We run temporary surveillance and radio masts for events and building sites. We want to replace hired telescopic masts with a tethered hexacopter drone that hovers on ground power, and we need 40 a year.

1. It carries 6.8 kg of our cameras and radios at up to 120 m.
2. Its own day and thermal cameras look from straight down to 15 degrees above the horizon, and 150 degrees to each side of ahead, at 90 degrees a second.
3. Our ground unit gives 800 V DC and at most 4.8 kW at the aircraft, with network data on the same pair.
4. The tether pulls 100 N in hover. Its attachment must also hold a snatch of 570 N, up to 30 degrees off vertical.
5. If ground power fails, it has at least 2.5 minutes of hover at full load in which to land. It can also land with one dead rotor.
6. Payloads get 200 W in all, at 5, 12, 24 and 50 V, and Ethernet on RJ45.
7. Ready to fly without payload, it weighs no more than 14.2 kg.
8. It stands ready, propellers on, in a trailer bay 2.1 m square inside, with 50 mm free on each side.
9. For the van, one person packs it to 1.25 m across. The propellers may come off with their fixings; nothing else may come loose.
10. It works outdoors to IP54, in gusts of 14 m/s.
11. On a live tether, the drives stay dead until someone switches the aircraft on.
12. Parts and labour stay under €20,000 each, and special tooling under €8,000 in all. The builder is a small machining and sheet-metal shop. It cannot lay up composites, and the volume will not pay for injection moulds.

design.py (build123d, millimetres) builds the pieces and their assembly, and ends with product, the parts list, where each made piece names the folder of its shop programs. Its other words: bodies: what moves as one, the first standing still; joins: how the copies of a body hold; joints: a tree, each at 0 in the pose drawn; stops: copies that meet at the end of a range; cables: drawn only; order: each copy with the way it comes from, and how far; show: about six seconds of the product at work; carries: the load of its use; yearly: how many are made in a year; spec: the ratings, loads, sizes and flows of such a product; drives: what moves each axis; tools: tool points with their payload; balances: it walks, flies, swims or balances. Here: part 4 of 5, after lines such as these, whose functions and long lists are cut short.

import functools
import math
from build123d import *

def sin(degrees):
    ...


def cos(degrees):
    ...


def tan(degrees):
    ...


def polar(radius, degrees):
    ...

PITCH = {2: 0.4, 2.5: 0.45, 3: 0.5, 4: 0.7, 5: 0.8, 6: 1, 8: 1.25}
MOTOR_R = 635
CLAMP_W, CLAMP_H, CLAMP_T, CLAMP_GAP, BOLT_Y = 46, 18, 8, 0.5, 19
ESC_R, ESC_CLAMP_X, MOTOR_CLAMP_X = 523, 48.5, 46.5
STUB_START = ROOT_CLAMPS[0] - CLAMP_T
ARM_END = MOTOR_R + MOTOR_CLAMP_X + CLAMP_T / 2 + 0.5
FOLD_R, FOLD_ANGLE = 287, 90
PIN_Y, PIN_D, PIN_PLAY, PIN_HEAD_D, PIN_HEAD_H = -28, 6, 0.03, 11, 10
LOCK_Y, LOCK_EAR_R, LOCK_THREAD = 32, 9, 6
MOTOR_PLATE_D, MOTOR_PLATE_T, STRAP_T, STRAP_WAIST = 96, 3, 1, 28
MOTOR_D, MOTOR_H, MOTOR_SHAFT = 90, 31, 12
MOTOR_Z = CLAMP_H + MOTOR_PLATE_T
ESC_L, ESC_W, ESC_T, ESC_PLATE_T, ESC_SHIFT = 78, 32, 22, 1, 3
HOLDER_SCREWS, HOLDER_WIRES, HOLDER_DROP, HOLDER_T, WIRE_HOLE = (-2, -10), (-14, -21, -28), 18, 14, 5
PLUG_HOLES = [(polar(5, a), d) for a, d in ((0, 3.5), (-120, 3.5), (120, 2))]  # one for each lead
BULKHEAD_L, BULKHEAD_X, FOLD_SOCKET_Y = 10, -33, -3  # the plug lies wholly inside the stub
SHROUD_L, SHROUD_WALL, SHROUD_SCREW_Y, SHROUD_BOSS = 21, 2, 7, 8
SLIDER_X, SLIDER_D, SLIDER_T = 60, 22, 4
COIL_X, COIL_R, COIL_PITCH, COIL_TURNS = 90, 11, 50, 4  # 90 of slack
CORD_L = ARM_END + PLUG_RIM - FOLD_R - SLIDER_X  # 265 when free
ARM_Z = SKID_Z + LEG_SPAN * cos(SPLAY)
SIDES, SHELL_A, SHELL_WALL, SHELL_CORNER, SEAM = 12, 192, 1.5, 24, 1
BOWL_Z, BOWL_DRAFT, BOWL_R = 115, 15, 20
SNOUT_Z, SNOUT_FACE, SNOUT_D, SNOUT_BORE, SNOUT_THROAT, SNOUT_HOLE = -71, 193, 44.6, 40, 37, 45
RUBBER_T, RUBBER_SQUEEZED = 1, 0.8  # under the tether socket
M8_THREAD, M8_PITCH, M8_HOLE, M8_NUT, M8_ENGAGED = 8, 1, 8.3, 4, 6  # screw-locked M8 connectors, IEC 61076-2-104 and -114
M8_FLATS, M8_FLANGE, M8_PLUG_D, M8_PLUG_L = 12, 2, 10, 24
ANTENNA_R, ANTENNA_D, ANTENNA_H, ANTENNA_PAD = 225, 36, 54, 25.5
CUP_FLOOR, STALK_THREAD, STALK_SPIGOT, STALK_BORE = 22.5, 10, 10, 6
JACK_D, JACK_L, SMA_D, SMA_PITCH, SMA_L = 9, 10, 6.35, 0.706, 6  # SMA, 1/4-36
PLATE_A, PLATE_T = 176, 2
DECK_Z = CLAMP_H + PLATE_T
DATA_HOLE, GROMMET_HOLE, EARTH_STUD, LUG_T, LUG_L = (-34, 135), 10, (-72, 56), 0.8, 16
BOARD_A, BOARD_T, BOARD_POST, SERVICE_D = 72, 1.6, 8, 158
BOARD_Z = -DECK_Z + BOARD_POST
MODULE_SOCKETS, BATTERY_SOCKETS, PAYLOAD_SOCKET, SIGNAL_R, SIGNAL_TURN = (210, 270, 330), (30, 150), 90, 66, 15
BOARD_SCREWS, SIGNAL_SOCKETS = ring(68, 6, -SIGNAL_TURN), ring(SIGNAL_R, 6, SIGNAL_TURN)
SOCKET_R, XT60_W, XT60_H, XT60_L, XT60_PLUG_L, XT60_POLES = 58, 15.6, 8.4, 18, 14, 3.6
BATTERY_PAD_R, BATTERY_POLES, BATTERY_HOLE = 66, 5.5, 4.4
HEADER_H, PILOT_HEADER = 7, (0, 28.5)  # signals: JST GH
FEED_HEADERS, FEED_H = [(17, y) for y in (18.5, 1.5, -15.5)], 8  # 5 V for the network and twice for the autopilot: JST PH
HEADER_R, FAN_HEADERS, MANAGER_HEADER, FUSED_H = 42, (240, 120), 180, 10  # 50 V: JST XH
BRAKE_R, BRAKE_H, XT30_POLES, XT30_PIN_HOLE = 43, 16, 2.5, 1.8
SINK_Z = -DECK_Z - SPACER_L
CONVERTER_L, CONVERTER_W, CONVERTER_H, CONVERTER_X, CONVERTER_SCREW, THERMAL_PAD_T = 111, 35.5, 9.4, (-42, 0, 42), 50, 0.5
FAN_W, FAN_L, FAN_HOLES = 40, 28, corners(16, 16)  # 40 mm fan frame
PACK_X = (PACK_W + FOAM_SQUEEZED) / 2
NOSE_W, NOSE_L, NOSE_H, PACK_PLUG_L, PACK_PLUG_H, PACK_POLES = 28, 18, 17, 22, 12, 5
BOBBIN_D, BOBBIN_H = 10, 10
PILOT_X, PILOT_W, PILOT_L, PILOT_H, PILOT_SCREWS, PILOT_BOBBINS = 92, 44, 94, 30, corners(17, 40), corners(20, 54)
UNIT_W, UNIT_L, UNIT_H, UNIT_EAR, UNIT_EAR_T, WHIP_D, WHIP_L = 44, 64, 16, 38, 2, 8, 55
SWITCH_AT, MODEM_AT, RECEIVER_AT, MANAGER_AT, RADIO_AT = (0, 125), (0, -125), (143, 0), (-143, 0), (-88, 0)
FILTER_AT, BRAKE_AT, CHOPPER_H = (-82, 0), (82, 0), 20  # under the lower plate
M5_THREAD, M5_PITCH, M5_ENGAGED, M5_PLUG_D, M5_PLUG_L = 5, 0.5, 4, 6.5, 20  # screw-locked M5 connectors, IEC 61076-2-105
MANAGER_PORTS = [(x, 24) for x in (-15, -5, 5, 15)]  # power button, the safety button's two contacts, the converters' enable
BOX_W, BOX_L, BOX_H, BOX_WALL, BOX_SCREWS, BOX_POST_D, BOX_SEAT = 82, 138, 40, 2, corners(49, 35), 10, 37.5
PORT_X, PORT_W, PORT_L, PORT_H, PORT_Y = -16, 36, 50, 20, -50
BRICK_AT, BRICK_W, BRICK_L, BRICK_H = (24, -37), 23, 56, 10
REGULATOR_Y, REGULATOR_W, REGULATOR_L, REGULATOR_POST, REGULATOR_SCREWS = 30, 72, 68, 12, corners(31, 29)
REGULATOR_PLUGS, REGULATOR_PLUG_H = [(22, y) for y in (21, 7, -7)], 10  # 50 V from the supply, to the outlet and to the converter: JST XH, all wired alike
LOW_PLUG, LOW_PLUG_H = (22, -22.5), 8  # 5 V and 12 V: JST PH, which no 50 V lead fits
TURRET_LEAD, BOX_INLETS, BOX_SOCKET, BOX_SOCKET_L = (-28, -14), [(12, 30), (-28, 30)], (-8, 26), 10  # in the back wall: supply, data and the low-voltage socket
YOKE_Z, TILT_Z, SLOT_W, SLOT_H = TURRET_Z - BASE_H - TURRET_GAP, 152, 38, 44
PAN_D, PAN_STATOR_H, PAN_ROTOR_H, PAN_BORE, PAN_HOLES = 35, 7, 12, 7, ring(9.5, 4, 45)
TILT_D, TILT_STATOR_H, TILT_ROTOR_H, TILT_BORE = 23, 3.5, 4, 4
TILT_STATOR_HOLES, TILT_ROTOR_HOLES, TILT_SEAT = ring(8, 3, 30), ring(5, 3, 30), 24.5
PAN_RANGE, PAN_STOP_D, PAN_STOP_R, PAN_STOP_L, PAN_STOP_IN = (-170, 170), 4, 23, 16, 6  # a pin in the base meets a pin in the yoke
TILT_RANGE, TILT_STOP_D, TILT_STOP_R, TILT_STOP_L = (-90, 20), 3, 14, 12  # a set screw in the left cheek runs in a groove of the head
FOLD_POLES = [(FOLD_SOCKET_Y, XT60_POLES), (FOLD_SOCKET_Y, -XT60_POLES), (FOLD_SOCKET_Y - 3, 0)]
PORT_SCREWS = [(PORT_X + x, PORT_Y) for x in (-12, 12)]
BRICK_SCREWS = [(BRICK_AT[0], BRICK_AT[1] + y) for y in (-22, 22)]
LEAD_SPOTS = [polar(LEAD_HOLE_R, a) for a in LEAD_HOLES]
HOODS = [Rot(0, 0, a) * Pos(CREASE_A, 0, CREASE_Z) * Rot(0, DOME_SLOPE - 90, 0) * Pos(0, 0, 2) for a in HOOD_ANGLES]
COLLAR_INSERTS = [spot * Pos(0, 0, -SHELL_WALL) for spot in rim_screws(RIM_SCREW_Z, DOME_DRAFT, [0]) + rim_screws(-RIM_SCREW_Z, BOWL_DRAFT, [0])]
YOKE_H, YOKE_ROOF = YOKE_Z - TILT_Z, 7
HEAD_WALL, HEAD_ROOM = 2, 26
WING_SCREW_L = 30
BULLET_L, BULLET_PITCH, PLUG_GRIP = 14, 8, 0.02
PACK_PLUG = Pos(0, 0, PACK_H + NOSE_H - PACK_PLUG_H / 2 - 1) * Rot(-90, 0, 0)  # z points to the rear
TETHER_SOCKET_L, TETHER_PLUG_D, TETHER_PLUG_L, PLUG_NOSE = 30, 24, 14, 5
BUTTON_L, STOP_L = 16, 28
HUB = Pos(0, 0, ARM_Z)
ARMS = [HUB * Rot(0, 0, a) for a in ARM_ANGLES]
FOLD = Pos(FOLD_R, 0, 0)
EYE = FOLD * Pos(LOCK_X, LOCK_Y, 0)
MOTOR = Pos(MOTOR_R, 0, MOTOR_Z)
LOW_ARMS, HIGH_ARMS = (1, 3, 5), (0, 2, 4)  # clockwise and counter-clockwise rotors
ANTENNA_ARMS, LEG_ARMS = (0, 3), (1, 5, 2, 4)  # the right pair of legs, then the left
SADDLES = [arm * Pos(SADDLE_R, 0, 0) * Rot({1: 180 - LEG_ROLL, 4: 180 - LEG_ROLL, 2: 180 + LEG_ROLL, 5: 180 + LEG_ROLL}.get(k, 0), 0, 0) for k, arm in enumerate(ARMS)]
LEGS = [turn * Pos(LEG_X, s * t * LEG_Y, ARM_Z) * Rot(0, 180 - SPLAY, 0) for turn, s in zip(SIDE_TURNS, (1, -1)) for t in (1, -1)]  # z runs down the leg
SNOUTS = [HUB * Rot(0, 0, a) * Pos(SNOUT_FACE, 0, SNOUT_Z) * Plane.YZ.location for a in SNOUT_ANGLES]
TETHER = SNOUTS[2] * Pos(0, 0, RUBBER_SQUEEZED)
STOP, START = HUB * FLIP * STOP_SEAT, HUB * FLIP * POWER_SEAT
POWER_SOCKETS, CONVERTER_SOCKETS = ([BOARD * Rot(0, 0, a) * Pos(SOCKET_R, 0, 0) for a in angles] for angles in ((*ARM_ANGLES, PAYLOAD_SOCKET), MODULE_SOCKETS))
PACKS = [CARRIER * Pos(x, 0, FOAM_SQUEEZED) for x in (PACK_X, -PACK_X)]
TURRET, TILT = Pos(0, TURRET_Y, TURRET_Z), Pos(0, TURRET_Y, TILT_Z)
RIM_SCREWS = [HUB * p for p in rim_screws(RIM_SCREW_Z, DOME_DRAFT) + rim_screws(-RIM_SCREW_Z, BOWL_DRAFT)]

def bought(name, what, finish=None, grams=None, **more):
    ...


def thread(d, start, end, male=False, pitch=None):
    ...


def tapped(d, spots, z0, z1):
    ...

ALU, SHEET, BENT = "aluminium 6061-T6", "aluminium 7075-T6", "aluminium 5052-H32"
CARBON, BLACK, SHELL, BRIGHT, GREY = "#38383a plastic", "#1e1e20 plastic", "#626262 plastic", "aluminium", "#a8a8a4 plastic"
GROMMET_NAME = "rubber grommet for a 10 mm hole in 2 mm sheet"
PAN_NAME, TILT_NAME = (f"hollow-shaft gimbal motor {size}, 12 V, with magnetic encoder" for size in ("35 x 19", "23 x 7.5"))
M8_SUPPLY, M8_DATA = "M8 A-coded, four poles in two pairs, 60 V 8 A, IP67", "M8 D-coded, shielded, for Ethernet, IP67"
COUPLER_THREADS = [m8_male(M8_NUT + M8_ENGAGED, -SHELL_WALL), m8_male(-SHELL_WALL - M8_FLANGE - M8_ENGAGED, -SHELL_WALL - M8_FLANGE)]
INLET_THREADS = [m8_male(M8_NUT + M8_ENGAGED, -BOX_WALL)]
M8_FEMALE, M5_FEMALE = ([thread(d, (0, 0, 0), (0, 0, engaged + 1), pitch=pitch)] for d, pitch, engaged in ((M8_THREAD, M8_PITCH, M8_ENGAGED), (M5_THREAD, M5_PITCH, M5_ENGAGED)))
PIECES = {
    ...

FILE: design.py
    **bought("Deck grommet", GROMMET_NAME, "black rubber", 0.5, material="rubber"), **bought("Turret grommet", GROMMET_NAME, "black rubber", 0.5, material="rubber"),
    **bought("Tray grommet", GROMMET_NAME, "black rubber", 0.5, material="rubber"),
    **bought("Lead grommet", "rubber grommet for a 32 mm hole in 2 mm sheet", "black rubber", 2, material="rubber"),
    **bought("Lead bush", "silicone sleeve 6.1 x 4.6 x 18", "black rubber", 0.2, material="silicone"), **bought("Head bush", "nylon bush 5 x 4 x 3", BLACK, material="PA6"),
    **bought("Earth lug", "crimp ring terminal M4", "tin", 1, material="copper"),
    **bought("Box membrane", "self-adhesive PTFE breather membrane 52 x 48, IP67", "white plastic", 1),
    **bought("Vent membrane", "self-adhesive PTFE breather membrane 38 x 20, IP67", "white plastic", 0.5),
    **bought("Wing screw", "wing screw DIN 316 M4x30, stainless", "stainless steel", 7, threads=[thread(4, (0, 0, -WING_SCREW_L), (0, 0, 0), True)]),
    **bought("Converter module", "isolated bus converter module 800 V to 50 V, 1600 W, with enable input", BLACK, 145),
    **bought("Thermal pad", "thermal pad 111 x 35.5 x 0.5, 3 W/mK", GREY, 5, material="silicone"),
    **bought("Seam tape", "self-adhesive aluminium sealing tape, 25 wide", BRIGHT, 1.5),
    **bought("Brake chopper", "brake chopper with resistor, 52 V, 30 A, 1500 J a stop", GREY, 90),
    **bought("Fan", "sealed fan 40 x 28, 48 V 9 W", BLACK, 45),
    **bought("Tether filter", "tether input filter 800 V 8 A with fuse and data coupler", GREY, 60),
    **bought("Tether socket", "sealed bayonet flange socket 800 V 10 A, two poles and earth, finger-safe", "#484848 plastic", 35),
    **bought("Tether plug", "keyed latching plug 800 V 10 A, two poles and earth, finger-safe", "#d06018 plastic", 8),
    **bought("Power socket", "XT60PW-F board socket, 60 A", "#d8b818 plastic", 4), **bought("Power plug", "XT60 male plug, 60 A", "#d8b818 plastic", 4),
    **bought("Converter socket", "XT60PW-M board socket, 60 A", "#d8b818 plastic", 4), **bought("Converter plug", "XT60 female plug, 60 A", "#d8b818 plastic", 4),
    **bought("Battery plug", "keyed battery plug with two 120 A poles and four signal pins", BLACK, 12),
    **bought("Brake plug", "XT30UPB board socket with plug, 30 A", "#d8b818 plastic", 2),
    **bought("Feed plug", "JST PH 2-way header with plug, 2 A", "white plastic", 0.4), **bought("Auxiliary plug", "JST XH 2-way header with plug, 3 A", "white plastic", 0.6),
    **bought("Payload outlet", "XT60 socket, 60 A", "#a09818 plastic", 4),
    **bought("Payload socket", "four-pole panel socket M12 x 1.5, 60 V 12 A, IP67", BLACK, 9, threads=[thread(12, (0, 0, -BOX_SOCKET_L), (0, 0, 0), True, 1.5)]),
    **bought("Payload plug", "JST XH 4-way header with plug", "white plastic", 1), **bought("Low-voltage plug", "JST PH 7-way header with plug, 2 A a pole", "white plastic", 1),
    **bought("Supply coupler", f"panel feed-through {M8_SUPPLY}, live side female", "nickel", 8, threads=COUPLER_THREADS),
    **bought("Data coupler", f"panel feed-through {M8_DATA}", "nickel", 8, threads=COUPLER_THREADS),
    **bought("Supply inlet", f"rear-mounted panel connector with potted lead, {M8_SUPPLY}", "nickel", 6, threads=INLET_THREADS),
    **bought("Data inlet", f"rear-mounted panel connector with potted lead, {M8_DATA}", "nickel", 6, threads=INLET_THREADS),
    **bought("Supply lead plug", f"screw-locked plug {M8_SUPPLY}", BLACK, 6, threads=M8_FEMALE), **bought("Data lead plug", f"screw-locked plug {M8_DATA}", BLACK, 6, threads=M8_FEMALE),
    **bought("Signal plug", "JST GH 2-way header with plug", "white plastic", 0.3), **bought("Autopilot plug", "JST GH 8-way header with plug", "white plastic", 1),
    **bought("Network switch", "gigabit Ethernet switch, 5 ports, 5 V 2 W", BLACK, 40), **bought("Tether modem", "power-line Ethernet modem, 5 V 3 W", BLACK, 45),
    **bought("Navigation receiver", "two-antenna GNSS heading receiver, 5 V 1 W", BLACK, 40),
    **bought("Backup radio", "command and telemetry radio 900 MHz with whip antenna, 5 V 2 W", BLACK, 35),
    **bought("Battery manager", "manager for two 12S batteries and their tether supply, with thermistor, power button, two-channel stop and in-flight inputs, "
             "latching outputs for the batteries' switches and the converters' enable, and 50 V 0.8 A float charger", BLACK, 55,
             threads=[thread(M5_THREAD, (x, y, UNIT_H + M5_ENGAGED), (x, y, UNIT_H), True, M5_PITCH) for x, y in MANAGER_PORTS]),
    **bought("Battery", "lithium polymer battery 12S 44.4 V 3 Ah 30 C with 100 A fuse, protection switch, balancer, thermistor and 120 A socket", "#28406c plastic", 830),
    **bought("Autopilot", "autopilot with three inertial sensors, barometer, compass, two supply inputs and current-limited ports, 5 V 3 W", "#d06018 plastic", 75,
             threads=tapped(3, PILOT_SCREWS, 0, 6)),
    **bought("Bobbin", "silicone vibration mount 10 x 10, M3 both ends", "black rubber", 2, threads=tapped(3, [(0, 0)], 0, 4.6) + tapped(3, [(0, 0)], BOBBIN_H, BOBBIN_H - 4.6)),
    **bought("Payload switch", "payload Ethernet switch with two RJ45 sockets, 5 V 2 W", "#505052 plastic", 35, threads=tapped(3, [(x - PORT_X, 0) for x, y in PORT_SCREWS], 0, 6)),
    **bought("Port plug", "rubber plug for an RJ45 socket", "black rubber", 1.5, material="rubber"),
    **bought("Payload converter", "eighth-brick converter 50 V to 24 V, 200 W", BLACK, 40, threads=tapped(3, [(0, y - BRICK_AT[1]) for x, y in BRICK_SCREWS], 0, 6)),
    **bought("Pan stator", PAN_NAME, BLACK, 28, threads=tapped(2.5, PAN_HOLES, 0, 5)), **bought("Pan rotor", PAN_NAME, BLACK, 22, threads=tapped(2.5, PAN_HOLES, 0, 5)),
    **bought("Tilt stator", TILT_NAME, BLACK, 8, threads=tapped(2, TILT_STATOR_HOLES, 0, TILT_STATOR_H - 0.4)),
    **bought("Tilt rotor", TILT_NAME, BLACK, 7, threads=tapped(2, TILT_ROTOR_HOLES, 0, TILT_ROTOR_H - 0.4)),
    **bought("Turret controller", "two-axis gimbal controller with inertial sensor and video encoder, 12 V 2 W", "green", 5),
    **bought("Thermal camera", "thermal camera core 640 x 480 with lens, 5 V 1 W", "#b8b8c0 plastic", 24), **bought("Day camera", "day camera module with lens, 5 V 0.5 W", "#606068 plastic", 3),
    **bought("Tilt bearing outer", "BEARING 688"), **bought("Tilt bearing inner", "BEARING 688"),
    **bought("Safety button", "latching emergency stop button M16 x 1.5 with two normally closed contacts, each on a potted lead of its own, IP67, 24 V 1 A", "#b01818 plastic", 16,
             threads=[thread(16, (0, 0, -STOP_L), (0, 0, 0), True, 1.5)]),
    **bought("Power button", "sealed momentary push button M12 x 1.5 with lamp and potted lead, IP67, 24 V 1 A", BLACK, 6, threads=[thread(12, (0, 0, -BUTTON_L), (0, 0, 0), True, 1.5)]),
    **bought("Button plug", "screw-locked plug M5, three poles, 24 V 1 A", BLACK, 2, threads=M5_FEMALE),
    **bought("Enable plug", "screw-locked plug M5, four poles, 24 V 1 A", BLACK, 2, threads=M5_FEMALE),
    **bought("Payload standoff", "hexagon spacer M3 x 12, tapped through", BRIGHT, 0.6, material=ALU, threads=tapped(3, [(0, 0)], 0, REGULATOR_POST)),
    # Every screw, stud and insert without a lock nut is set with thread locker, of a grade that ASA and acetal bear; it is not listed as a join
    **{name: {"bought": what, "finish": "stainless steel"} for name, what in {
        "Clamp bolt": "ISO4762 M3x45", "Clamp nut": "ISO10511 M3", "Sleeve screw": "ISO4762 M3x10", "Knuckle screw": "ISO4762 M3x10", "Saddle screw": "ISO4762 M3x10", "Pin nut": "ISO7040 M6",
        "Controller screw": "ISO7380 M3x6", "Holder screw": "TAPPING 2.2x6.5", "Motor screw": "ISO4762 M4x8", "Propeller screw": "ISO7380 M3x16",
        "Riser screw": "ISO4762 M3x65", "Socket screw": "ISO4762 M5x10", "Leg pin": "ISO2338 3x22", "Tray clamp screw": "ISO4762 M3x8", "Tray screw": "ISO7380 M4x12",
        "Hoop nut": "ISO4035 M8", "Hoop lock nut": "ISO7040 M8", "Sink screw": "ISO4762 M3x40", "Converter screw": "ISO4762 M3x16", "Duct screw": "ISO7380 M3x6",
        "Fan screw": "ISO4762 M3x35", "Board standoff": "STANDOFF M3x8", "Board screw": "ISO4762 M3x6", "Clinch nut": "CLINCH M3", "Payload nut": "CLINCH M3", "Deck screw": "ISO4762 M3x6",
        "Bobbin screw": "ISO7380 M3x6", "Unit screw": "ISO7380 M3x6", "Rim screw": "ISO7380 M3x6", "Hatch screw": "ISO7380 M3x6", "Grille screw": "ISO7380 M3x6",
        "Gland nut": "ISO4035 M12x1.5", "Cover bolt": "ISO4762 M3x45", "Cover nut": "ISO10511 M3", "Standoff screw": "ISO7380 M3x6", "Pan screw": "ISO4762 M2.5x8",
        "Yoke screw": "ISO4762 M2.5x10", "Tilt screw": "ISO4762 M2x8", "Head screw": "ISO4762 M2x5", "Face screw": "ISO4762 M2x6", "Axle screw": "TAPPING 2.2x6.5",
        "Carrier screw": "ISO4762 M3x6", "Hatch standoff": "STANDOFF M3x6", "Earth stud": "STUD M4x10", "Earth nut": "ISO10511 M4", "Cradle screw": "ISO4762 M3x6",
        "Lock clip": "DIN6799 5", "Shroud screw": "ISO4762 M3x25", "Rail nut": "ISO10511 M3", "Bridge screw": "ISO4762 M3x10", "Connector nut": "ISO4035 M8x1",
        "Tube pin": "ISO2338 3x6", "Socket pin": "ISO2338 3x6", "Pan stop": "ISO2338 4x16", "Tilt stop": "ISO4026 M3x12", "Button nut": "ISO4035 M16x1.5"}.items()},
    **bought("Collar insert", "INSERT M3x4"), **bought("Snout insert", "INSERT M3x4"), **bought("Duct insert", "INSERT M3x4"), **bought("Yoke insert", "INSERT M3x4"),
    **bought("Bulkhead insert", "INSERT M3x4"), **bought("Rail stud", "STUD M3x10", "blackened steel"),
}


def copies(piece, *numbers):
    return [f"{piece}-{n}" for n in numbers]


def first(piece, count, after=0):
    return copies(piece, *range(after + 1, after + count + 1))


def of_arm(piece, k, each=1, pick=None):
    """The copies of a piece on arm k, or those picked among them."""
    return [f"{piece}-{k * each + i + 1}" for i in (pick or range(each))]


def of_arms(piece, each=1, pick=None):
    return [name for k in range(6) for name in of_arm(piece, k, each, pick)]


def point(place, x=0, y=0, z=0):
    return [round(v, 3) for v in (place * Pos(x, y, z)).position]


def way(place, x=0, y=0, z=1):
    return [round(v, 6) for v in (place * Pos(x, y, z)).position - place.position]


def rotor_copies(k):
    """Propeller, cap and screws, from the bell up."""
    if k in LOW_ARMS:
        return of_arm("Clockwise propeller", k // 2) + of_arm("Propeller cap", k), of_arm("Propeller screw", k // 2, 4)
    return of_arm("Riser", k // 2) + of_arm("Counter propeller", k // 2) + of_arm("Propeller cap", k), of_arm("Riser screw", k // 2, 4)


OUTER_ARM = {"Fold knuckle": 1, "Long cap": 1, "Knuckle screw": 6, "Fold pin": 1, "Disc springs": 1, "Pin nut": 1, "Arm tube": 1, "Arm plug": 1, "Controller plate": 1, "Speed controller": 1,
             "Controller screw": 4, "Phase plug": 1, "Supply plug": 1, "Motor plate": 1, "Motor strap": 1, "Wire holder": 1, "Holder screw": 2, "Motor stator": 1,
             "Motor bearing": 2, "Motor screw": 4, "Lead slider": 1, "Return cord": 1, "Controller clamp": 4}
BODIES = {"frame": ["Lower plate-1"]}
for k in range(6):
    BODIES[f"arm {k + 1}"] = [name for piece, each in OUTER_ARM.items() for name in of_arm(piece, k, each)]
    BODIES[f"arm {k + 1}"] += [name for piece in ("Clamp bolt", "Clamp nut") for name in of_arm(piece, k, 12, range(4, 12))]
    BODIES[f"arm {k + 1}"] += of_arm("Tube clamp", k, 6, range(3, 6)) + of_arm("Pinned clamp", k, 2, [1]) + of_arm("Tube pin", k, 4, (1, 3))
    BODIES[f"latch {k + 1}"], BODIES[f"lock {k + 1}"] = of_arm("Lock bolt", k), of_arm("Lock nut", k)
    BODIES[f"rotor {k + 1}"] = of_arm("Motor bell", k) + sum(rotor_copies(k), [])
BODIES["yoke"] = ["Yoke-1", "Pan rotor-1", "Tilt stator-1", "Tilt axle-1", "Tilt bearing inner-1", "Pan stop-2", "Yoke insert-1", "Tilt stop-1",
                  *first("Yoke screw", 4), *first("Tilt screw", 3), *first("Axle screw", 2)]
BODIES["head"] = ["Camera head-1", "Head bush-1", "Tilt rotor-1", "Tilt bearing outer-1", "Turret controller-1", "Camera face-1", "Thermal camera-1",
                  *first("Day camera", 2), *first("Head screw", 3), *first("Face screw", 2)]


def joined(some, others, how):
    """Each of some to one of the others, in turn."""
    return [[name, others[i * len(others) // len(some)], how] for i, name in enumerate(some)]


BOARD_PARTS = [*first("Power socket", 7), *first("Converter socket", 3), *first("Signal plug", 6), *first("Feed plug", 3), *first("Auxiliary plug", 3), "Brake plug-1", "Autopilot plug-1"]
PAYLOAD_PARTS = [*first("Payload plug", 3), "Low-voltage plug-1"]
JOINS = [
    *joined(of_arms("Tube clamp", 6, (1, 2)), of_arms("Stub tube"), "clamp"), *joined(of_arms("Tube clamp", 6, (4, 5)), of_arms("Arm tube"), "clamp"),
    *joined(of_arms("Controller clamp", 4, (0, 1)), of_arms("Arm tube"), "clamp"),
    *joined(of_arms("Tube pin", 4, (0, 1)), of_arms("Pinned clamp", 2), "press"),
    *joined(of_arms("Tube pin", 4, [2]), of_arms("Fold root"), "press"), *joined(of_arms("Tube pin", 4, [3]), of_arms("Fold knuckle"), "press"),
    *joined(of_arms("Stub bulkhead"), of_arms("Stub tube"), "glue"), *joined(of_arms("Fold socket"), of_arms("Stub bulkhead"), "glue"),
    *joined(of_arms("Fold plug"), of_arms("Fold socket"), "press"), *joined(of_arms("Collar seal"), of_arms("Arm collar"), "glue"),
    *joined(of_arms("Fold plug"), of_arms("Plug shroud"), "glue"), *joined(of_arms("Bulkhead insert"), of_arms("Stub bulkhead"), "press"),
    *[j for piece in ("Lead slider", "Arm plug") for j in joined(of_arms("Return cord"), of_arms(piece), "tie")],
    *[j for piece in ("Fold root", "Sleeve cap", "Saddle cap") for j in joined(of_arms(piece), of_arms("Stub tube"), "clamp")],
    *[j for piece in ("Fold knuckle", "Long cap") for j in joined(of_arms(piece), of_arms("Arm tube"), "clamp")],
    *joined(first("Antenna saddle", 2) + first("Leg saddle", 4), [f"Stub tube-{k + 1}" for k in ANTENNA_ARMS + LEG_ARMS], "clamp"),
    *joined(of_arms("Arm collar"), of_arms("Stub tube"), "glue"), *joined(of_arms("Collar insert", 4), of_arms("Arm collar"), "press"),
    *joined(of_arms("Fold bush", 2), of_arms("Fold root"), "press"), *joined(of_arms("Lock clip"), of_arms("Lock pin"), "snap"), *joined(of_arms("Arm plug"), of_arms("Arm tube"), "glue"),
    *joined(of_arms("Phase plug"), of_arms("Speed controller"), "solder"), *joined(of_arms("Supply plug"), of_arms("Speed controller"), "solder"),
    *joined(first("Socket pin", 8), first("Leg saddle", 4), "press"), *joined(first("Leg pin", 8), first("Leg", 4), "press"), *joined(first("Skid tee", 4), first("Skid", 2), "glue"),
    *joined(copies("Leg pin", 1, 3, 5, 7), first("Leg socket", 4), "press"), *joined(copies("Leg pin", 2, 4, 6, 8), first("Skid tee", 4), "press"),
    *joined(first("Lead bush", 2), first("Antenna mount", 2), "press"), *joined(first("Antenna jack", 2), first("Antenna mount", 2), "glue"),
    *joined(first("Skid cap", 4), first("Skid", 2), "press"), *joined(first("Tray block", 4), first("Cross tube", 2), "clamp"),
    *[j for half in ("Tray clamp cap", "Tray clamp back") for tubes in (first("Leg", 4), copies("Cross tube", 1, 2, 1, 2)) for j in joined(first(half, 4), tubes, "clamp")],
    *joined([*first("Board standoff", 6), *first("Clinch nut", 4), "Earth stud-1"], ["Lower plate-1"], "press"), *joined(first("Clinch nut", 14, 4), ["Upper plate-1"], "press"),
    *joined(first("Clinch nut", 4, 18), ["Equipment carrier-1"], "press"), *joined(first("Hatch standoff", 4), ["Hatch frame-1"], "press"),
    *joined(first("Thermal pad", 3) + first("Duct", 2), ["Heat sink-1"], "glue"), *joined(["Seam tape-1"] * 2, first("Duct", 2), "glue"),
    *joined(first("Duct insert", 8), first("Duct", 2), "press"), *joined(first("Fan gasket", 2), first("Fan cowl", 2), "glue"),
    *joined(BOARD_PARTS, ["Distribution board-1"], "solder"), *joined(first("Power plug", 7), first("Power socket", 7), "press"),
    *joined(first("Converter plug", 3), first("Converter socket", 3), "press"), *joined(first("Battery plug", 2), first("Battery", 2), "press"),
    ["Tether plug-1", "Tether socket-1", "press"], *joined(first("Rail stud", 16) + first("Payload nut", 8), ["Tray-1"], "press"), *joined(first("Tray rail", 2), ["Tray-1"], "glue"),
    *joined(first("Battery pad", 4), ["Equipment carrier-1"], "glue"), *joined(first("Battery pad", 4, 4) + first("Battery cushion", 6), ["Battery cradle-1"], "glue"),
    *joined(first("Battery pad", 2, 8), ["Battery-2"], "glue"),
    *joined(["Deck grommet-1", *first("Lead grommet", 4)], ["Upper plate-1"], "snap"), ["Tray grommet-1", "Tray-1", "snap"], ["Turret grommet-1", "Turret plate-1", "snap"],
    *joined(first("Vent hood", 2) + first("Vent membrane", 2) + ["Hatch frame-1", "Hatch gasket-1"], ["Dome-1"], "glue"),
    *joined(first("Snout", 3) + of_arms("Rim gasket"), ["Lower shell-1"], "glue"), *joined(first("Snout insert", 6), first("Snout", 3), "press"),
    *joined(first("Pan stop", 2), ["Turret base-1", "Yoke-1"], "press"), ["Yoke insert-1", "Yoke-1", "press"], *joined(PAYLOAD_PARTS, ["Payload board-1"], "solder"),
    *joined(first("Port plug", 2), ["Payload switch-1"], "press"),
    *joined(["Payload outlet-1", "Box membrane-1"], ["Payload cover-1"], "glue"), ["Tilt bearing inner-1", "Tilt axle-1", "glue"], ["Tilt bearing outer-1", "Camera head-1", "glue"],
    *joined(["Turret controller-1", "Head bush-1"], ["Camera head-1"], "glue"), *joined(["Thermal camera-1", *first("Day camera", 2)], ["Camera face-1"], "glue"),
]

LOCK_OPEN, LATCH_OPEN, LATCH_END = 3 * 360, 90, 182  # the nut then clears the knuckle's ear; swung right back, it lies against the saddle
JOINTS, STOPS, DRIVES = [], [], []
for k, arm in enumerate(ARMS):
    n, ahead = k + 1, (k - 1) % 6 + 1  # an arm folds toward its clockwise neighbour, so all six are swung half way before any goes home
    JOINTS += [
        {"name": f"fold {n}", "type": "hinge", "on": "frame", "moves": f"arm {n}", "at": point(arm * FOLD, y=PIN_Y), "axis": [0, 0, -1], "range": [0, FOLD_ANGLE],
         "after": {f"lock {n}": LOCK_OPEN, f"latch {n}": LATCH_OPEN, f"lock {ahead}": LOCK_OPEN, f"latch {ahead}": LATCH_OPEN, f"fold {ahead}": FOLD_ANGLE / 2},
         "holds_by": [f"Fold pin-{n}", f"Fold bush-{2 * n - 1}"]},
        {"name": f"latch {n}", "type": "hinge", "on": "frame", "moves": f"latch {n}", "at": point(arm * EYE), "axis": [0, 0, 1], "range": [0, LATCH_END],
         "after": {f"lock {n}": LOCK_OPEN}},
        {"name": f"lock {n}", "type": "screw", "on": f"latch {n}", "moves": f"lock {n}", "at": point(arm * EYE), "axis": way(arm, 1, 0, 0),
         "pitch": PITCH[LOCK_THREAD], "range": [0, LOCK_OPEN]},
        {"name": f"rotor {n}", "type": "hinge", "on": f"arm {n}", "moves": f"rotor {n}", "at": point(arm * MOTOR), "axis": [0, 0, -1 if k in LOW_ARMS else 1]}]
    STOPS += [{"joint": f"fold {n}", "at": end, "between": [f"Fold knuckle-{n}", f"Fold root-{n}"]} for end in (0, FOLD_ANGLE)]
    DRIVES += [{"joint": f"rotor {n}", "by": [f"Motor stator-{n}", f"Motor bell-{n}"], "rated": 2.5, "peak": 4.2, "speed": 4000 * 6, "brake": False}]
JOINTS += [{"name": "pan", "type": "hinge", "on": "frame", "moves": "yoke", "at": point(TILT, z=YOKE_H), "axis": [0, 0, 1], "range": list(PAN_RANGE)},
           {"name": "tilt", "type": "hinge", "on": "yoke", "moves": "head", "at": point(TILT), "axis": [-1, 0, 0], "range": list(TILT_RANGE)}]
STOPS += [{"joint": "pan", "at": end, "between": ["Pan stop-2", "Pan stop-1"]} for end in PAN_RANGE]
STOPS += [{"joint": "tilt", "at": end, "between": ["Camera head-1", "Tilt stop-1"]} for end in TILT_RANGE]
DRIVES += [{"joint": "pan", "by": ["Pan stator-1", "Pan rotor-1"], "rated": 0.04, "peak": 0.08, "speed": 120, "brake": False},
           {"joint": "tilt", "by": ["Tilt stator-1", "Tilt rotor-1"], "rated": 0.02, "peak": 0.04, "speed": 120, "brake": False}]


# ---------------------------------------------------------------- Order of assembly
ABOVE, BELOW, REAR, FRONT = [0, 0, 1], [0, 0, -1], [0, 1, 0], [0, -1, 0]


def put(names, source=None, travel=60):
    return {"put": [names] if isinstance(names, str) else names, **({"from": source, "travel": travel} if source else {})}


def each(names, places, travel=30, direction=(0, 0, 1)):
    """One step a copy, each along its own place's axis."""
    return [put(name, way(place, *direction), travel) for name, place in zip(names, places)]


def group(name, *steps):
    return {"group": name, "steps": list(steps)}


def arm_steps(k):
    """The outer arm, built and wired on the bench, plugged into its stub and pinned to its root. Its cord is drawn up and knotted once the plug is screwed down."""
    arm, n = ARMS[k], k + 1
    out, back, side, other = way(arm, 1, 0, 0), way(arm, -1, 0, 0), way(arm, 0, -1, 0), way(arm, 0, 1, 0)
    one = lambda piece, each=1, pick=None: of_arm(piece, k, each, pick)
    return [
        group(f"motor {n}", put(one("Motor stator") + one("Motor bearing", 2) + one("Motor bell")), put(one("Motor plate"), BELOW), put(one("Motor screw", 4), BELOW)),
        group(f"controller {n}", put(one("Speed controller")), put(one("Phase plug"), back), put(one("Supply plug"), out), put(one("Controller plate"), other),
              put(one("Controller screw", 4), other)),
        group(f"strap {n}", put(one("Motor strap")), put(one("Wire holder"), BELOW), put(one("Holder screw", 2), ABOVE)),
        group(f"leads {n}", put(one("Return cord")), *[{"put": one(piece), "along": one("Return cord")[0]} for piece in ("Lead slider", "Arm plug")]),
        group(f"fold plug {n}", put(one("Plug shroud")), put(one("Fold plug"), back)),
        group(f"outer arm {n}", put(one("Fold knuckle")), put(one("Arm tube"), out, 80), put(one("Tube pin", 4, [3]), ABOVE),
              put(one("Long cap"), ABOVE), put(one("Knuckle screw", 6), ABOVE), put(f"@leads {n}", out, CORD_L + 20),
              put(one("Controller clamp", 4, (0, 2)), side), put(one("Controller clamp", 4, (1, 3)), other), put(f"@controller {n}", side),
              put(one("Clamp bolt", 12, range(4, 8)), other), put(one("Clamp nut", 12, range(4, 8)), side),
              put(one("Pinned clamp", 2, [1]) + one("Tube clamp", 6, [4]), ABOVE), put(one("Tube pin", 4, [1]), ABOVE), put(one("Tube clamp", 6, (3, 5)), BELOW),
              put(f"@motor {n}", ABOVE), put(f"@strap {n}", BELOW), put(one("Clamp bolt", 12, range(8, 12)), ABOVE), put(one("Clamp nut", 12, range(8, 12)), BELOW)),
        put(f"@fold plug {n}", out), put(one("Shroud screw"), out), put(f"@outer arm {n}", out), put(one("Fold pin"), ABOVE), put(one("Disc springs"), BELOW, 20), put(one("Pin nut"), BELOW, 20),
        put(one("Lock nut"), out, 90)]


def side_frame_steps(s):
    """Two legs with their skid. The tees are bonded on a jig and the legs pinned; the pins set the saddles' angles on the stubs."""
    up, across, legs = way(LEGS[2 * s], 0, 0, -1), way(LEGS[2 * s], 1, 0, 0), (2 * s + 1, 2 * s + 2)
    steps = []
    for n in legs:
        steps += [group(f"leg head {n}", put(f"Leg saddle-{n}"), *[put(names, way(LEGS[2 * s])) for names in (of_arm("Socket pin", n - 1, 2), f"Leg socket-{n}", f"Socket screw-{n}")])]
    return steps + [
        group(f"side frame {s + 1}", put(f"Skid-{s + 1}"), put(f"Skid tee-{legs[0]}", REAR, 130), put(f"Skid tee-{legs[1]}", FRONT, 130),
              put(f"Skid cap-{legs[s]}", REAR), put(f"Skid cap-{legs[1 - s]}", FRONT), put(copies("Leg", *legs), up),
              *[put(f"@leg head {n}", up) for n in legs], put(first("Leg pin", 4, 4 * s), across, 30)),
        put(f"@side frame {s + 1}", way(LEGS[2 * s]), 80)]


def saddle_cap_steps(arms):
    return [put(names, way(SADDLES[k], 0, 0, -1), 20) for k in arms for names in (of_arm("Saddle cap", k), of_arm("Saddle screw", k, 4))]


ORDER = [
    put("Lower plate-1"), put(first("Board standoff", 6), BELOW), put([*first("Clinch nut", 4), "Earth stud-1"], ABOVE), put(of_arms("Tube clamp", 6, (0, 2)), ABOVE),
    *[step for k in range(6) for step in (
        group(f"bulkhead {k + 1}", put(of_arm("Stub bulkhead", k)), put(of_arm("Bulkhead insert", k) + of_arm("Fold socket", k), way(ARMS[k], 1, 0, 0))),
        group(f"stub {k + 1}", put(of_arm("Stub tube", k)), put(f"@bulkhead {k + 1}", way(ARMS[k], 1, 0, 0), 70)),
        put(f"@stub {k + 1}", ABOVE))],
    put(of_arms("Pinned clamp", 2, [0]) + of_arms("Tube clamp", 6, [1]), ABOVE), put(of_arms("Tube pin", 4, [0]), ABOVE),
    group("deck", put("Upper plate-1"), put(["Deck grommet-1", *first("Lead grommet", 4)], ABOVE), put(first("Clinch nut", 14, 4), BELOW),
          put(first("Bobbin", 4), ABOVE), put(first("Bobbin screw", 4), BELOW)),
    put("@deck", ABOVE), put(of_arms("Clamp bolt", 12, range(4)), ABOVE), put(of_arms("Clamp nut", 12, range(4)), BELOW, 12),
    put(["Tether filter-1", "Brake chopper-1", "Earth lug-1"], BELOW), put([*first("Deck screw", 4), "Earth nut-1"], BELOW),
    *[group(f"duct {n}", put(f"Duct-{n}"), put(of_arm("Duct insert", n - 1, 4), side)) for n, side in ((1, REAR), (2, FRONT))],
    group("cooler", put("Heat sink-1"), put(first("Thermal pad", 3), ABOVE), put(first("Converter module", 3), ABOVE), put(first("Converter screw", 6), ABOVE),
          put("@duct 1", REAR, 80), put("@duct 2", FRONT, 80), put(copies("Duct screw", 1, 4), [1, 0, 0]), put(copies("Duct screw", 2, 3), [-1, 0, 0]), put("Seam tape-1", BELOW),
          *[put(names, side) for n, side in ((1, REAR), (2, FRONT)) for names in (f"Fan-{n}", f"Fan cowl-{n}", of_arm("Fan screw", n - 1, 4), f"Fan gasket-{n}")],
          put(first("Sink spacer", 4), ABOVE)),
    put("@cooler", BELOW), put(first("Sink screw", 4), ABOVE),
    group("board", put("Distribution board-1"), put(BOARD_PARTS, ABOVE)),
    put("@board", ABOVE), put(first("Board screw", 6), ABOVE),
    *[{"put": [name], "path": [way(p, 8, 0, 0), [0, 0, 17], way(p, -45, 0, 0), [0, 0, 60]]}
      for name, p in zip(first("Power plug", 7) + first("Converter plug", 3), POWER_SOCKETS + CONVERTER_SOCKETS)],
    put(["Network switch-1", "Tether modem-1", "Navigation receiver-1", "Battery manager-1", "Backup radio-1"], ABOVE), put(first("Deck screw", 10, 4), ABOVE), put("Enable plug-1", ABOVE),
    *[step for k in range(6) for step in (
        group(f"collar {k + 1}", put(of_arm("Arm collar", k)), *each(of_arm("Collar insert", k, 4), [ARMS[k] * p for p in COLLAR_INSERTS], 10),
              put(of_arm("Collar seal", k), way(ARMS[k], 1, 0, 0), 30)),
        put(f"@collar {k + 1}", way(ARMS[k], 1, 0, 0), 120))],
    # Each stalk is built on the bench and set straight down, so its lead is not twisted, and is plugged in while the body is open
    *[step for n in (1, 2) for step in (
        group(f"stalk {n}", put(f"Antenna saddle-{n}"), put(f"Antenna mount-{n}", ABOVE), put(f"Lead bush-{n}", BELOW, 30), put(f"Antenna jack-{n}", ABOVE)),
        put(f"@stalk {n}", ABOVE))],
    *saddle_cap_steps(ANTENNA_ARMS),
    group("autopilot", put("Autopilot-1"), put("Autopilot deck-1", BELOW), put(first("Unit screw", 4), BELOW)),
    put("@autopilot", ABOVE), put(first("Bobbin screw", 4, 4), ABOVE),
    group("carrier", put("Equipment carrier-1"), put(first("Clinch nut", 4, 18), BELOW), put(first("Battery pad", 4), ABOVE)),
    put("@carrier", ABOVE), put(first("Carrier screw", 4), ABOVE),
    # With the shell lowered, the payload's two leads are screwed to its couplers and the buttons' leads are passed up through their grommet
    group("lower shell", put("Lower shell-1"), *each(first("Snout", 3), SNOUTS, 40), *[put(of_arm("Snout insert", k, 2), way(SNOUTS[k]), 10) for k in range(3)],
          *each(first("Grille", 2), SNOUTS, 40), *[put(of_arm("Grille screw", k, 2), way(SNOUTS[k]), 10) for k in range(2)],
          put(["Supply coupler-1", "Data coupler-1"], ABOVE), put(first("Connector nut", 2), BELOW, 20), put(["Safety button-1", "Power button-1"], way(STOP)),
          put(["Button nut-1", "Gland nut-1"], way(STOP, z=-1), 40), put(["Supply lead plug-1", "Data lead plug-1"], ABOVE, 20), put(of_arms("Rim gasket"), ABOVE)),
    put("@lower shell", BELOW, 130), put(first("Button plug", 3), ABOVE),
    group("dome", put("Dome-1"), *each(first("Vent hood", 2), HOODS, 30, (1, 0, 0)), *each(first("Vent membrane", 2), HOODS, 30, (-1, 0, 0)),
          group("hatch frame", put("Hatch frame-1"), put(first("Hatch standoff", 4), BELOW)), put("@hatch frame", BELOW, 130), put("Hatch gasket-1", ABOVE)),
    put("@dome", ABOVE, 130), *[put(of_arm("Rim screw", k, 2), way(RIM_SCREWS[2 * k]), 10) for k in range(12)],
    # The 800 V plug is drawn out through the snout on its loop and mated outside
    group("tether socket", put("Tether socket-1"), put(["Socket gasket-1", "Tether plug-1"], way(TETHER, z=-1))),
    put("@tether socket", way(TETHER)), put(of_arm("Grille screw", 2, 2), way(TETHER), 10),
    # The batteries go in through the hatch
    group("cradle", put("Battery cradle-1"), put(first("Battery pad", 4, 4) + first("Battery cushion", 6), BELOW, 80)),
    group("padded battery", put("Battery-2"), put(first("Battery pad", 2, 8), [1, 0, 0])),
    *[put(name, ABOVE, 120) for name in ("@padded battery", "Battery-1", "@cradle", first("Cradle screw", 4))], {"put": first("Battery plug", 2), "path": [[0, 12, 0], [0, 0, 40]]},
    put("Hatch-1", ABOVE), put(first("Hatch screw", 4), ABOVE),
    *side_frame_steps(0), *side_frame_steps(1), *saddle_cap_steps(LEG_ARMS),
    *[step for k in range(6) for step in (
        group(f"fold root {k + 1}", put(of_arm("Fold root", k)), put(of_arm("Fold bush", k, 2, [0]), ABOVE), put(of_arm("Fold bush", k, 2, [1]), BELOW),
              put(of_arm("Lock bolt", k), way(ARMS[k], 0, 1, 0), 20), put(of_arm("Lock pin", k), ABOVE, 30), put(of_arm("Lock clip", k), way(ARMS[k], 0, 1, 0), 20)),
        put(f"@fold root {k + 1}", way(ARMS[k], 1, 0, 0)))],
    put(of_arms("Tube pin", 4, [2]), ABOVE), *[{"put": of_arm("Sleeve cap", k), "path": [[0, 0, 20], way(ARMS[k], 0, 60, 0)]} for k in range(6)],
    put(of_arms("Sleeve screw", 4), ABOVE), put(first("Antenna", 2), ABOVE),
    *[step for k in range(6) for step in arm_steps(k)],
    *[group(f"cross tube {n}", put(f"Cross tube-{n}"), put(f"Tray block-{right}", [1, 0, 0], 100), put(f"Tray block-{left}", [-1, 0, 0], 100),
            put(f"Tray link-{right}", [1, 0, 0], 70), put(f"Tray link-{left}", [-1, 0, 0], 70), put(copies("Wing screw", right, left), side))
      for n, right, left, side in ((1, 1, 2, REAR), (2, 4, 3, FRONT))],
    put(copies("Tray clamp cap", 1, 2), FRONT), put(copies("Tray clamp back", 3, 4), FRONT), put("@cross tube 1", REAR), put("@cross tube 2", REAR),
    put(copies("Tray clamp back", 1, 2), REAR), put(copies("Tray clamp cap", 3, 4), REAR), put(first("Tray clamp screw", 10), FRONT, 20), put(first("Tray clamp screw", 10, 10), REAR, 20),

    group("camera head", put("Camera head-1"), put("Turret controller-1", FRONT), put("Head bush-1", [1, 0, 0]), put(["Tilt rotor-1", "Tilt stator-1"], [1, 0, 0]),
          put(first("Head screw", 3), [-1, 0, 0]), put(["Tilt bearing outer-1", "Tilt bearing inner-1"], [-1, 0, 0]), put("Camera face-1", FRONT), put(first("Face screw", 2), FRONT),
          put(["Thermal camera-1", *first("Day camera", 2)], FRONT)),
    group("turret", put("Yoke-1"), put("Yoke insert-1", [-1, 0, 0]), put(["Pan rotor-1", "Pan stator-1"], ABOVE), put(first("Yoke screw", 4), BELOW, 100), put("Pan stop-2", ABOVE),
          put("@camera head", BELOW, 80), put(first("Tilt screw", 3), [1, 0, 0]), put("Tilt axle-1", [-1, 0, 0]), put([*first("Axle screw", 2), "Tilt stop-1"], [-1, 0, 0]),
          group("turret base", put("Turret base-1"), put("Pan stop-1", ABOVE)), put("@turret base", ABOVE),
          group("turret plate", put("Turret plate-1"), put("Turret grommet-1", ABOVE)), put("@turret plate", ABOVE), put(first("Pan screw", 4), ABOVE),
          put(first("Bobbin", 4, 4), ABOVE), put(first("Bobbin screw", 4, 8), BELOW)),
    # The box is wired and closed on the bench; two leads with a plug at each end join it to the body once the tray is on
    group("tray", put("Tray-1"), put(first("Rail stud", 16), ABOVE), put(first("Payload nut", 8), BELOW), put("Tray grommet-1", ABOVE), put(first("Tray rail", 2), BELOW), put(first("Rail nut", 16), BELOW),
          put(first("Payload standoff", 4), ABOVE), put(first("Standoff screw", 4), BELOW),
          group("payload board", put("Payload board-1"), put(PAYLOAD_PARTS, ABOVE)), put("@payload board", ABOVE),
          put(["Payload switch-1", "Payload converter-1"], ABOVE), put(first("Unit screw", 4, 4), BELOW), put(first("Board screw", 4, 6), ABOVE),
          put("@turret", BELOW), put(first("Bobbin screw", 4, 12), ABOVE),
          group("payload cover", put("Payload cover-1"), put("Payload outlet-1", [1, 0, 0]), put("Box membrane-1", BELOW), put("Payload socket-1", REAR), put("Gland nut-2", FRONT, 12),
                put(["Supply inlet-1", "Data inlet-1"], FRONT, 20), put(first("Connector nut", 2, 2), REAR, 20)), put("@payload cover", ABOVE), put(first("Port plug", 2), FRONT, 30),
          put(first("Cover bolt", 4), ABOVE), put(first("Cover nut", 4), BELOW),
          group("hoop", put("Tether hoop-1"), put(first("Hoop nut", 2), ABOVE), put("Hoop bridge-1", ABOVE), put(first("Hoop lock nut", 2), ABOVE)), put("@hoop", BELOW),
          put(first("Bridge screw", 2), [1, 0, 0], 30), put(first("Bridge screw", 2, 2), [-1, 0, 0], 30)),
    put("@tray", BELOW, 80), put(first("Tray screw", 8), BELOW),
    put(["Supply lead plug-2", "Data lead plug-2"], BELOW, 20), put(["Supply lead plug-3", "Data lead plug-3"], REAR, 20),
    *[put(names, ABOVE, 80) for k in range(6) for names in (*rotor_copies(k)[0], rotor_copies(k)[1])],
]


# ---------------------------------------------------------------- Cables
def cable(d, colour, *route):
    """A cable along corner points (body, place, points), each corner rounded to a little over three diameters, or to the radius that follows its x, y and z."""
    marks = [(body, (place * Pos(*p[:3])).position) for body, place, points in route for p in points]
    radii = [p[3] if p[3:] else 3.2 * d for _, _, points in route for p in points]
    through = [(*marks[0], marks[1][1] - marks[0][1])]
    for (_, before), (body, corner), (_, after), radius in zip(marks, marks[1:], marks[2:], radii[1:]):
        a, b = (corner - before).normalized(), (after - corner).normalized()
        reach = radius * tan(a.get_angle(b) / 2)
        through += [(body, corner - a * reach, a), (body, corner + b * reach, b)] if reach > 0.05 else [(body, corner, b)]
    through.append((*marks[-1], marks[-1][1] - marks[-2][1]))
    return {"d": d, "finish": f"{colour} rubber", "through": [[body, [round(v, 2) for v in p], [round(v, 4) for v in along.normalized()]] for body, p, along in through]}


def inside(d, colour, *points, place=HUB):
    return cable(d, colour, ("frame", place, points))


POWER, SIGNAL, BRAKE_LEAD, HEAVY = 3.4, 1.8, 2.8, 6.5  # 14 AWG, twisted pair, 16 AWG, 8 AWG
BOARD_TOP = BOARD_Z + BOARD_T
PLUG_END, PLUG_Z, HEADER_Z = SOCKET_R + XT60_L + XT60_PLUG_L, BOARD_TOP + XT60_H / 2, BOARD_TOP + HEADER_H
ESC_Y, ESC_IN, ESC_OUT = -CLAMP_H - ESC_PLATE_T - ESC_T / 2 - 1, ESC_R + ESC_SHIFT - ESC_L / 2 - BULLET_L, ESC_R + ESC_SHIFT + ESC_L / 2
HOLDER_Z, UNIT_TOP, MODULE_Z = -CLAMP_H - STRAP_T - HOLDER_DROP, DECK_Z + UNIT_H, SINK_Z + THERMAL_PAD_T + CONVERTER_H


def arm_cables(k):
    arm, outer, cables = ARMS[k], f"arm {k + 1}", []
    sx, sy = SIGNAL_SOCKETS[0]
    for ((y, z), _), pole, held, (d, start, end) in zip(PLUG_HOLES, FOLD_POLES, HOLDER_WIRES, (
            (POWER, [(PLUG_END, XT60_POLES, PLUG_Z), (STUB_START + 20, XT60_POLES, PLUG_Z)], (ESC_OUT + BULLET_L, ESC_Y, BULLET_PITCH)),
            (POWER, [(PLUG_END, -XT60_POLES, PLUG_Z), (STUB_START + 20, -XT60_POLES, PLUG_Z)], (ESC_OUT + BULLET_L, ESC_Y, 0)),
            (SIGNAL, [(sx, sy, HEADER_Z), (sx, sy, 5), (PLUG_END + 5, 0, 3)], (ESC_OUT, ESC_Y, -BULLET_PITCH)))):
        loop, phase, socket_x, slider_x = ARM_END + 19, math.degrees(math.atan2(z, y)), FOLD_R + BULKHEAD_X, FOLD_R + SLIDER_X
        coil = [(FOLD_R + COIL_X + COIL_PITCH * i / 4, *polar(COIL_R, phase + 90 * i)) for i in range(4 * COIL_TURNS + 1)]  # pays out as the arm folds, and the cord draws it back
        cables.append(cable(d, "grey", ("frame", arm, [*start, (FOLD_R - 120, y, z), (socket_x - XT60_L - 20, *pole), (socket_x - XT60_L, *pole)])))
        cables.append(cable(d, "grey", ("frame", arm, [(socket_x + XT60_PLUG_L, *pole), (socket_x + SHROUD_L + 2, *pole)]),
                            (outer, arm, [(slider_x - 10, y, z), (slider_x + 12, y, z), *coil, (coil[-1][0] + 18, y, z), (loop, y, z, 16), (loop, held, HOLDER_Z, 18),
                                          (MOTOR_R - 18 + held / 2, held, HOLDER_Z), (MOTOR_R - 32 + held / 2, ESC_Y, end[2]), end])))
    for i in (-1, 0, 1):
        y, z, turn = 3.8 * i, 30, ESC_IN - 30 - 5 * i
        cables.append(cable(POWER, "grey", (outer, arm, [(MOTOR_R - MOTOR_D / 2 + 2, y, MOTOR_Z + 2), (MOTOR_R - 58, y, MOTOR_Z + 2.5), (MOTOR_R - 72, y, z), (turn, y, z, 17),
                                                         (turn, ESC_Y + 6, 22), (turn + 4, ESC_Y, -BULLET_PITCH * i), (ESC_IN, ESC_Y, -BULLET_PITCH * i)])))
    return cables


def at_plug(angle, radius, pole=0, z=PLUG_Z):
    x, y = polar(radius, angle)
    return x - pole * sin(angle), y + pole * cos(angle), z


# Rails
#   800 V, 6.2 A at most: ground unit -> tether socket -> plug -> tether filter (fuse) -> three converter modules. The ground unit's stop cuts it, and the aircraft lands on its batteries.
#   Earth: tether socket -> plug -> stud in the lower plate -> cooler and arms, through faces that are masked in anodising. The tray has only the isolated 50 V.
#   50 V, 32 A each: module -> XT60 -> an ideal diode on the distribution board, so that the bus feeds neither a shorted module nor the tether. The batteries add what a peak of 270 A lacks.
#   44 to 49 V, 90 A each: battery (100 A fuse) -> 120 A plug under the hatch -> 8 AWG, soldered through the board -> an ideal diode of two transistors, which takes over within microseconds.
#     When the manager reports the tether lost, the autopilot holds the six controllers to 170 A in all.
#   50 V, 0.8 A: board -> 1 A fuse -> battery manager, which floats the batteries and reads their thermistors. While all is off it lives on the batteries' standby pins.
#   50 V, 44 A each: board -> 50 A fuse -> XT60 -> plug in the fold -> speed controller -> three phases -> motor. Each controller's signal pair comes from the autopilot over the board.
#   Over 52 V, 30 A: board -> 30 A fuse -> XT30 -> brake chopper, 1560 W and 1500 J. Six rotors give back 950 J from full speed, at 27 A, since each controller brakes with 4.5 A at most.
#     Should the chopper fail, the controllers freewheel from 55 V. Two suppressor diodes on the board take spikes from 57 V.
#   50 V, 0.2 A each: board -> 1 A fuse -> fan.
#   50 V, 5 A: board -> 6.3 A fuse -> coupler in the lower shell -> link lead -> inlet on the box -> payload board -> payload outlet, and payload converter -> 24 V at the payload socket.
#   5 V, 2 A, twice: two fused regulators on the distribution board -> autopilot, which runs on either (1.2 A); its current-limited ports feed navigation receiver and backup radio.
#   5 V, 2 A: a third fused regulator -> network switch -> tether modem, in its data cable (1 A).
#   12 V and 5 V, 3 A each: payload board -> payload socket, and payload switch -> turret controller -> pan and tilt motors with their encoders, and cameras.
#   Power button: held for two seconds, it makes the manager switch both batteries on, and only then enable the three converters; held again, it switches all five off.
#     So the bus is dead on a live tether until the aircraft is switched on, and it never runs without its batteries. The button's lamp shows a live bus.
#   Safety button, for work on the ground: each closed contact has its own lead and screw-locked plug on the manager. With both open, the manager switches all five sources off, which leaves
#     the bus and all drives dead. One open contact cuts nothing: it is reported, and bars the next start.
#   In flight, which the autopilot signals, the manager heeds neither button, and its outputs latch, so that they stay on if it fails. A broken enable lead leaves the aircraft on its batteries.
#   Turning rotors are stopped from outside their circle: the ground unit's guarded kill switch goes over both the tether and the backup radio, and has the manager switch all five sources off.
CABLES = [c for k in range(6) for c in arm_cables(k)]
TETHER_END, PACK_Z = TETHER_SOCKET_L + TETHER_PLUG_L - SNOUT_FACE - RUBBER_SQUEEZED, point(PACKS[0] * PACK_PLUG)[2] - ARM_Z


def tether_loop(y):
    """Lets the plug come out through the snout."""
    return (TETHER_END, y, SNOUT_Z), (-85, y, SNOUT_Z), (-85, y, -49)


for s, colour in ((1, "red"), (-1, "black")):
    pole, y = s * XT60_POLES, s * XT30_POLES
    CABLES += [inside(3, colour, *tether_loop(pole), (-135, pole, -49), (-135, pole, -28), (FILTER_AT[0] - UNIT_W / 2, pole, -28)),
               inside(BRAKE_LEAD, colour, (BRAKE_R, y, BOARD_TOP + BRAKE_H), (BRAKE_R, y, 15), (85, 8 + y, 12), (112 - y, 48, 12), (112 - y, 48, -28), (128 - y, 10 + y, -28),
                      (BRAKE_AT[0] + UNIT_W / 2, 10 + y, -28))]
    for x, angle in zip(CONVERTER_X, MODULE_SOCKETS):
        lead = [(x - pole, -CONVERTER_L / 2, SINK_Z + 5), *([(x - pole, -86 - pole * x / abs(x), SINK_Z + 5)] if x else [])]
        CABLES += [inside(POWER, colour, *lead, at_plug(angle, 124, -pole, SINK_Z + 5), at_plug(angle, 124, -pole), at_plug(angle, PLUG_END, -pole))]
    for side, angle in zip((1, -1), BATTERY_SOCKETS):
        (x, y, _), lane = at_plug(angle, BATTERY_PAD_R, s * BATTERY_POLES), s * side * PACK_POLES
        CABLES += [inside(HEAVY, colour, (x, y, BOARD_TOP), (x, y, -4), (side * 59, y, 14), (side * 59, y, 48), (side * 76, 49 + lane, 70), (side * 76, 49 + lane, PACK_Z),
                          (side * (PACK_X - lane), 49 + lane, PACK_Z), (side * (PACK_X - lane), PACK_PLUG_L, PACK_Z))]
CABLES += [inside(2, colour, (FILTER_AT[0] + UNIT_W / 2, y - s, -28), (x + s, y - s, -28), (x + s, 40, -28), (x + s, 40, MODULE_Z))
           for x, y in zip(CONVERTER_X, (18, 10, 2)) for s, colour in ((1.5, "orange"), (-1.5, "black"))]
CABLES += [inside(3, "green", *tether_loop(9), (-132, 20, -49), (-112, EARTH_STUD[1], -DECK_Z - 2), (EARTH_STUD[0] - LUG_L, EARTH_STUD[1], -DECK_Z - 2))]
CABLES += [inside(1.3, colour, at_plug(a, HEADER_R, pole, BOARD_TOP + FUSED_H), at_plug(a, HEADER_R, pole, 8), (x, s * 100, 8), (x, s * 144, 8), (x, s * 144, SNOUT_Z + FAN_W / 2))
           for a, s in zip(FAN_HEADERS, (-1, 1)) for colour, pole in (("red", -1.25), ("black", 1.25)) for x in [-14 - s * pole]]


def to_manager(port, z):
    """From a height under the frame up through the grommet beside the manager, and over into the plug on one of its ports."""
    lane, plug, top = (LEAD_SPOTS[1][0] + port[0] / 2, LEAD_SPOTS[1][1]), (MANAGER_AT[0] + port[0], MANAGER_AT[1] + port[1]), UNIT_TOP + M5_PLUG_L
    return (*lane, z), (*lane, top + 7), (*plug, top + 7), (*plug, top)


def button_lead(seat, length, core, port):
    return cable(SIGNAL, "black", ("frame", seat, [(0, core, -length), (0, core, -length - 7)]), ("frame", HUB, to_manager(port, -DECK_Z - 6)))


PILOT_Z, PILOT_TOP = (DECK_Z + BOBBIN_H + PLATE_T + z for z in (10, PILOT_H - 14))
CABLES += [
    *[button_lead(*button, port) for button, port in zip(((START, BUTTON_L, 0), (STOP, STOP_L, -2), (STOP, STOP_L, 2)), MANAGER_PORTS)],
    inside(SIGNAL, "black", (-32, -20, MODULE_Z), (-32, -20, -34), (-32, LEAD_SPOTS[1][1], -34), *to_manager(MANAGER_PORTS[3], -34)),
    *[inside(SIGNAL, "black", (a + 10, -30, MODULE_Z), (a + 10, -30, -34), (b - 10, -30, -34), (b - 10, -30, MODULE_Z)) for a, b in zip(CONVERTER_X, CONVERTER_X[1:])],
    inside(SIGNAL, "red", (*polar(HEADER_R, MANAGER_HEADER), BOARD_TOP + FUSED_H), (*polar(HEADER_R, MANAGER_HEADER), 8), (-90, -48, 3), (-126, -66, 3), (-126, -66, 30), (-130, -UNIT_L / 2, 30)),
    *[inside(d, colour, (*spot, BOARD_TOP + high), (*spot, 8), (59, y, 8), (59, y, 64), (PILOT_X - 10, y, 64), (PILOT_X - 10, y, PILOT_TOP)) for d, colour, spot, high, y in (
        (3, "black", PILOT_HEADER, HEADER_H, -23), (2.5, "red", FEED_HEADERS[1], FEED_H, -28), (2.5, "red", FEED_HEADERS[2], FEED_H, -33))],
    inside(2.5, "red", (*FEED_HEADERS[0], BOARD_TOP + FEED_H), (*FEED_HEADERS[0], 7), (45, 60, 7), (*LEAD_SPOTS[0], 5), (*LEAD_SPOTS[0], 54), (15, 125, 54), (15, 125, UNIT_TOP)),
    inside(3, "blue", (PILOT_X, PILOT_L / 2, PILOT_Z), (PILOT_X, 72, PILOT_Z), (10, 105, 50), (10, 105, UNIT_TOP)),
    inside(3, "blue", (-10, 120, UNIT_TOP), (-10, 120, 56), (-105, 70, 56), (-105, -70, 56), (-10, -120, 56), (-10, -120, UNIT_TOP)),
    inside(3, "blue", (-UNIT_W / 2, -135, 31), (-70, -135, 34), (-128, -78, 34), (-128, -78, -28), (-128, -48, -28), (-95, -48, -28), (-95, -UNIT_L / 2, -28)),
    inside(2.5, "black", (PILOT_X + 12, 30, PILOT_TOP), (PILOT_X + 12, 30, 60), (RECEIVER_AT[0], 10, 60), (RECEIVER_AT[0], 10, UNIT_TOP)),
    *[inside(2.5, "black", (PILOT_X + aside, -PILOT_L / 2, PILOT_Z), (PILOT_X + aside, y, PILOT_Z), (x, y, 48), (x, -26, 48), (x, -26, UNIT_TOP))
      for aside, y, x in ((-6, -84, RADIO_AT[0] + 10), (6, -90, MANAGER_AT[0]))],
    *[inside(2.5, "white", (side * (PACK_X - 10), PACK_PLUG_L, PACK_Z), (side * (PACK_X - 10), y, PACK_Z), (-105, y, 85), (x, 8, 66), (x, 8, UNIT_TOP))
      for side, y, x in ((1, 80, -150), (-1, 72, -136))],
    inside(2.5, "black", (ANTENNA_R, 0, ANTENNA_PAD + CUP_FLOOR - JACK_L), (ANTENNA_R, 0, 7), (96, 0, 9), (96, -45, 9), (126, -70, 9), (126, -70, 30), (156, -54, 30), (156, -UNIT_L / 2, 30)),
    inside(2.5, "black", (-ANTENNA_R, 0, ANTENNA_PAD + CUP_FLOOR - JACK_L), (-ANTENNA_R, 0, 7), (-96, 0, 9), (-70, -42, 13), (70, -42, 13), (122, -78, 13), (122, -78, 36), (132, -55, 32),
           (132, -UNIT_L / 2, 30)),
]
GROOVE_X = SLOT_W / 2 + 4.5


def to_head(x, y):
    """From the pan motor's bore down the yoke's groove, and through the tilt motor to the turret's controller."""
    return (("yoke", TILT * Pos(x, y, x), [(0, 0, SLOT_H + 4), (GROOVE_X, 0, SLOT_H + 4), (GROOVE_X, 0, -2 * x)]),
            ("head", TILT * Pos(0, y, -x), [(0, 0, 0), (0, HEAD_ROOM - 8 - y, 0)]))


def link_lead(d, colour, plugs):
    """From under the lower shell to the back of the box."""
    return cable(d, colour, ("frame", plugs[1], [(0, 0, M8_PLUG_L), (0, 0, M8_PLUG_L + 25)]), ("frame", plugs[2], [(0, 0, M8_PLUG_L + 25), (0, 0, M8_PLUG_L)]))


INNER_PLUG_Z, INLET_Y = SHELL_WALL + M8_FLANGE + M8_PLUG_L - BOWL_Z, BOX_L / 2 - BOX_WALL - M8_FLANGE - M8_ENGAGED
PLUG_TOP, LOW_TOP = (REGULATOR_POST + BOARD_T + high for high in (REGULATOR_PLUG_H, LOW_PLUG_H))
IN_PLUG, OUTLET_PLUG, BRICK_PLUG, SWITCH_PLUG, SOCKET_PLUG = [(x, y + REGULATOR_Y) for x, y in (*REGULATOR_PLUGS, *[(LOW_PLUG[0], LOW_PLUG[1] + s) for s in (-3, 3)])]
(SUPPLY_X, INLET_Z), (DATA_X, _), (SOCKET_X, SOCKET_Z) = *BOX_INLETS, BOX_SOCKET
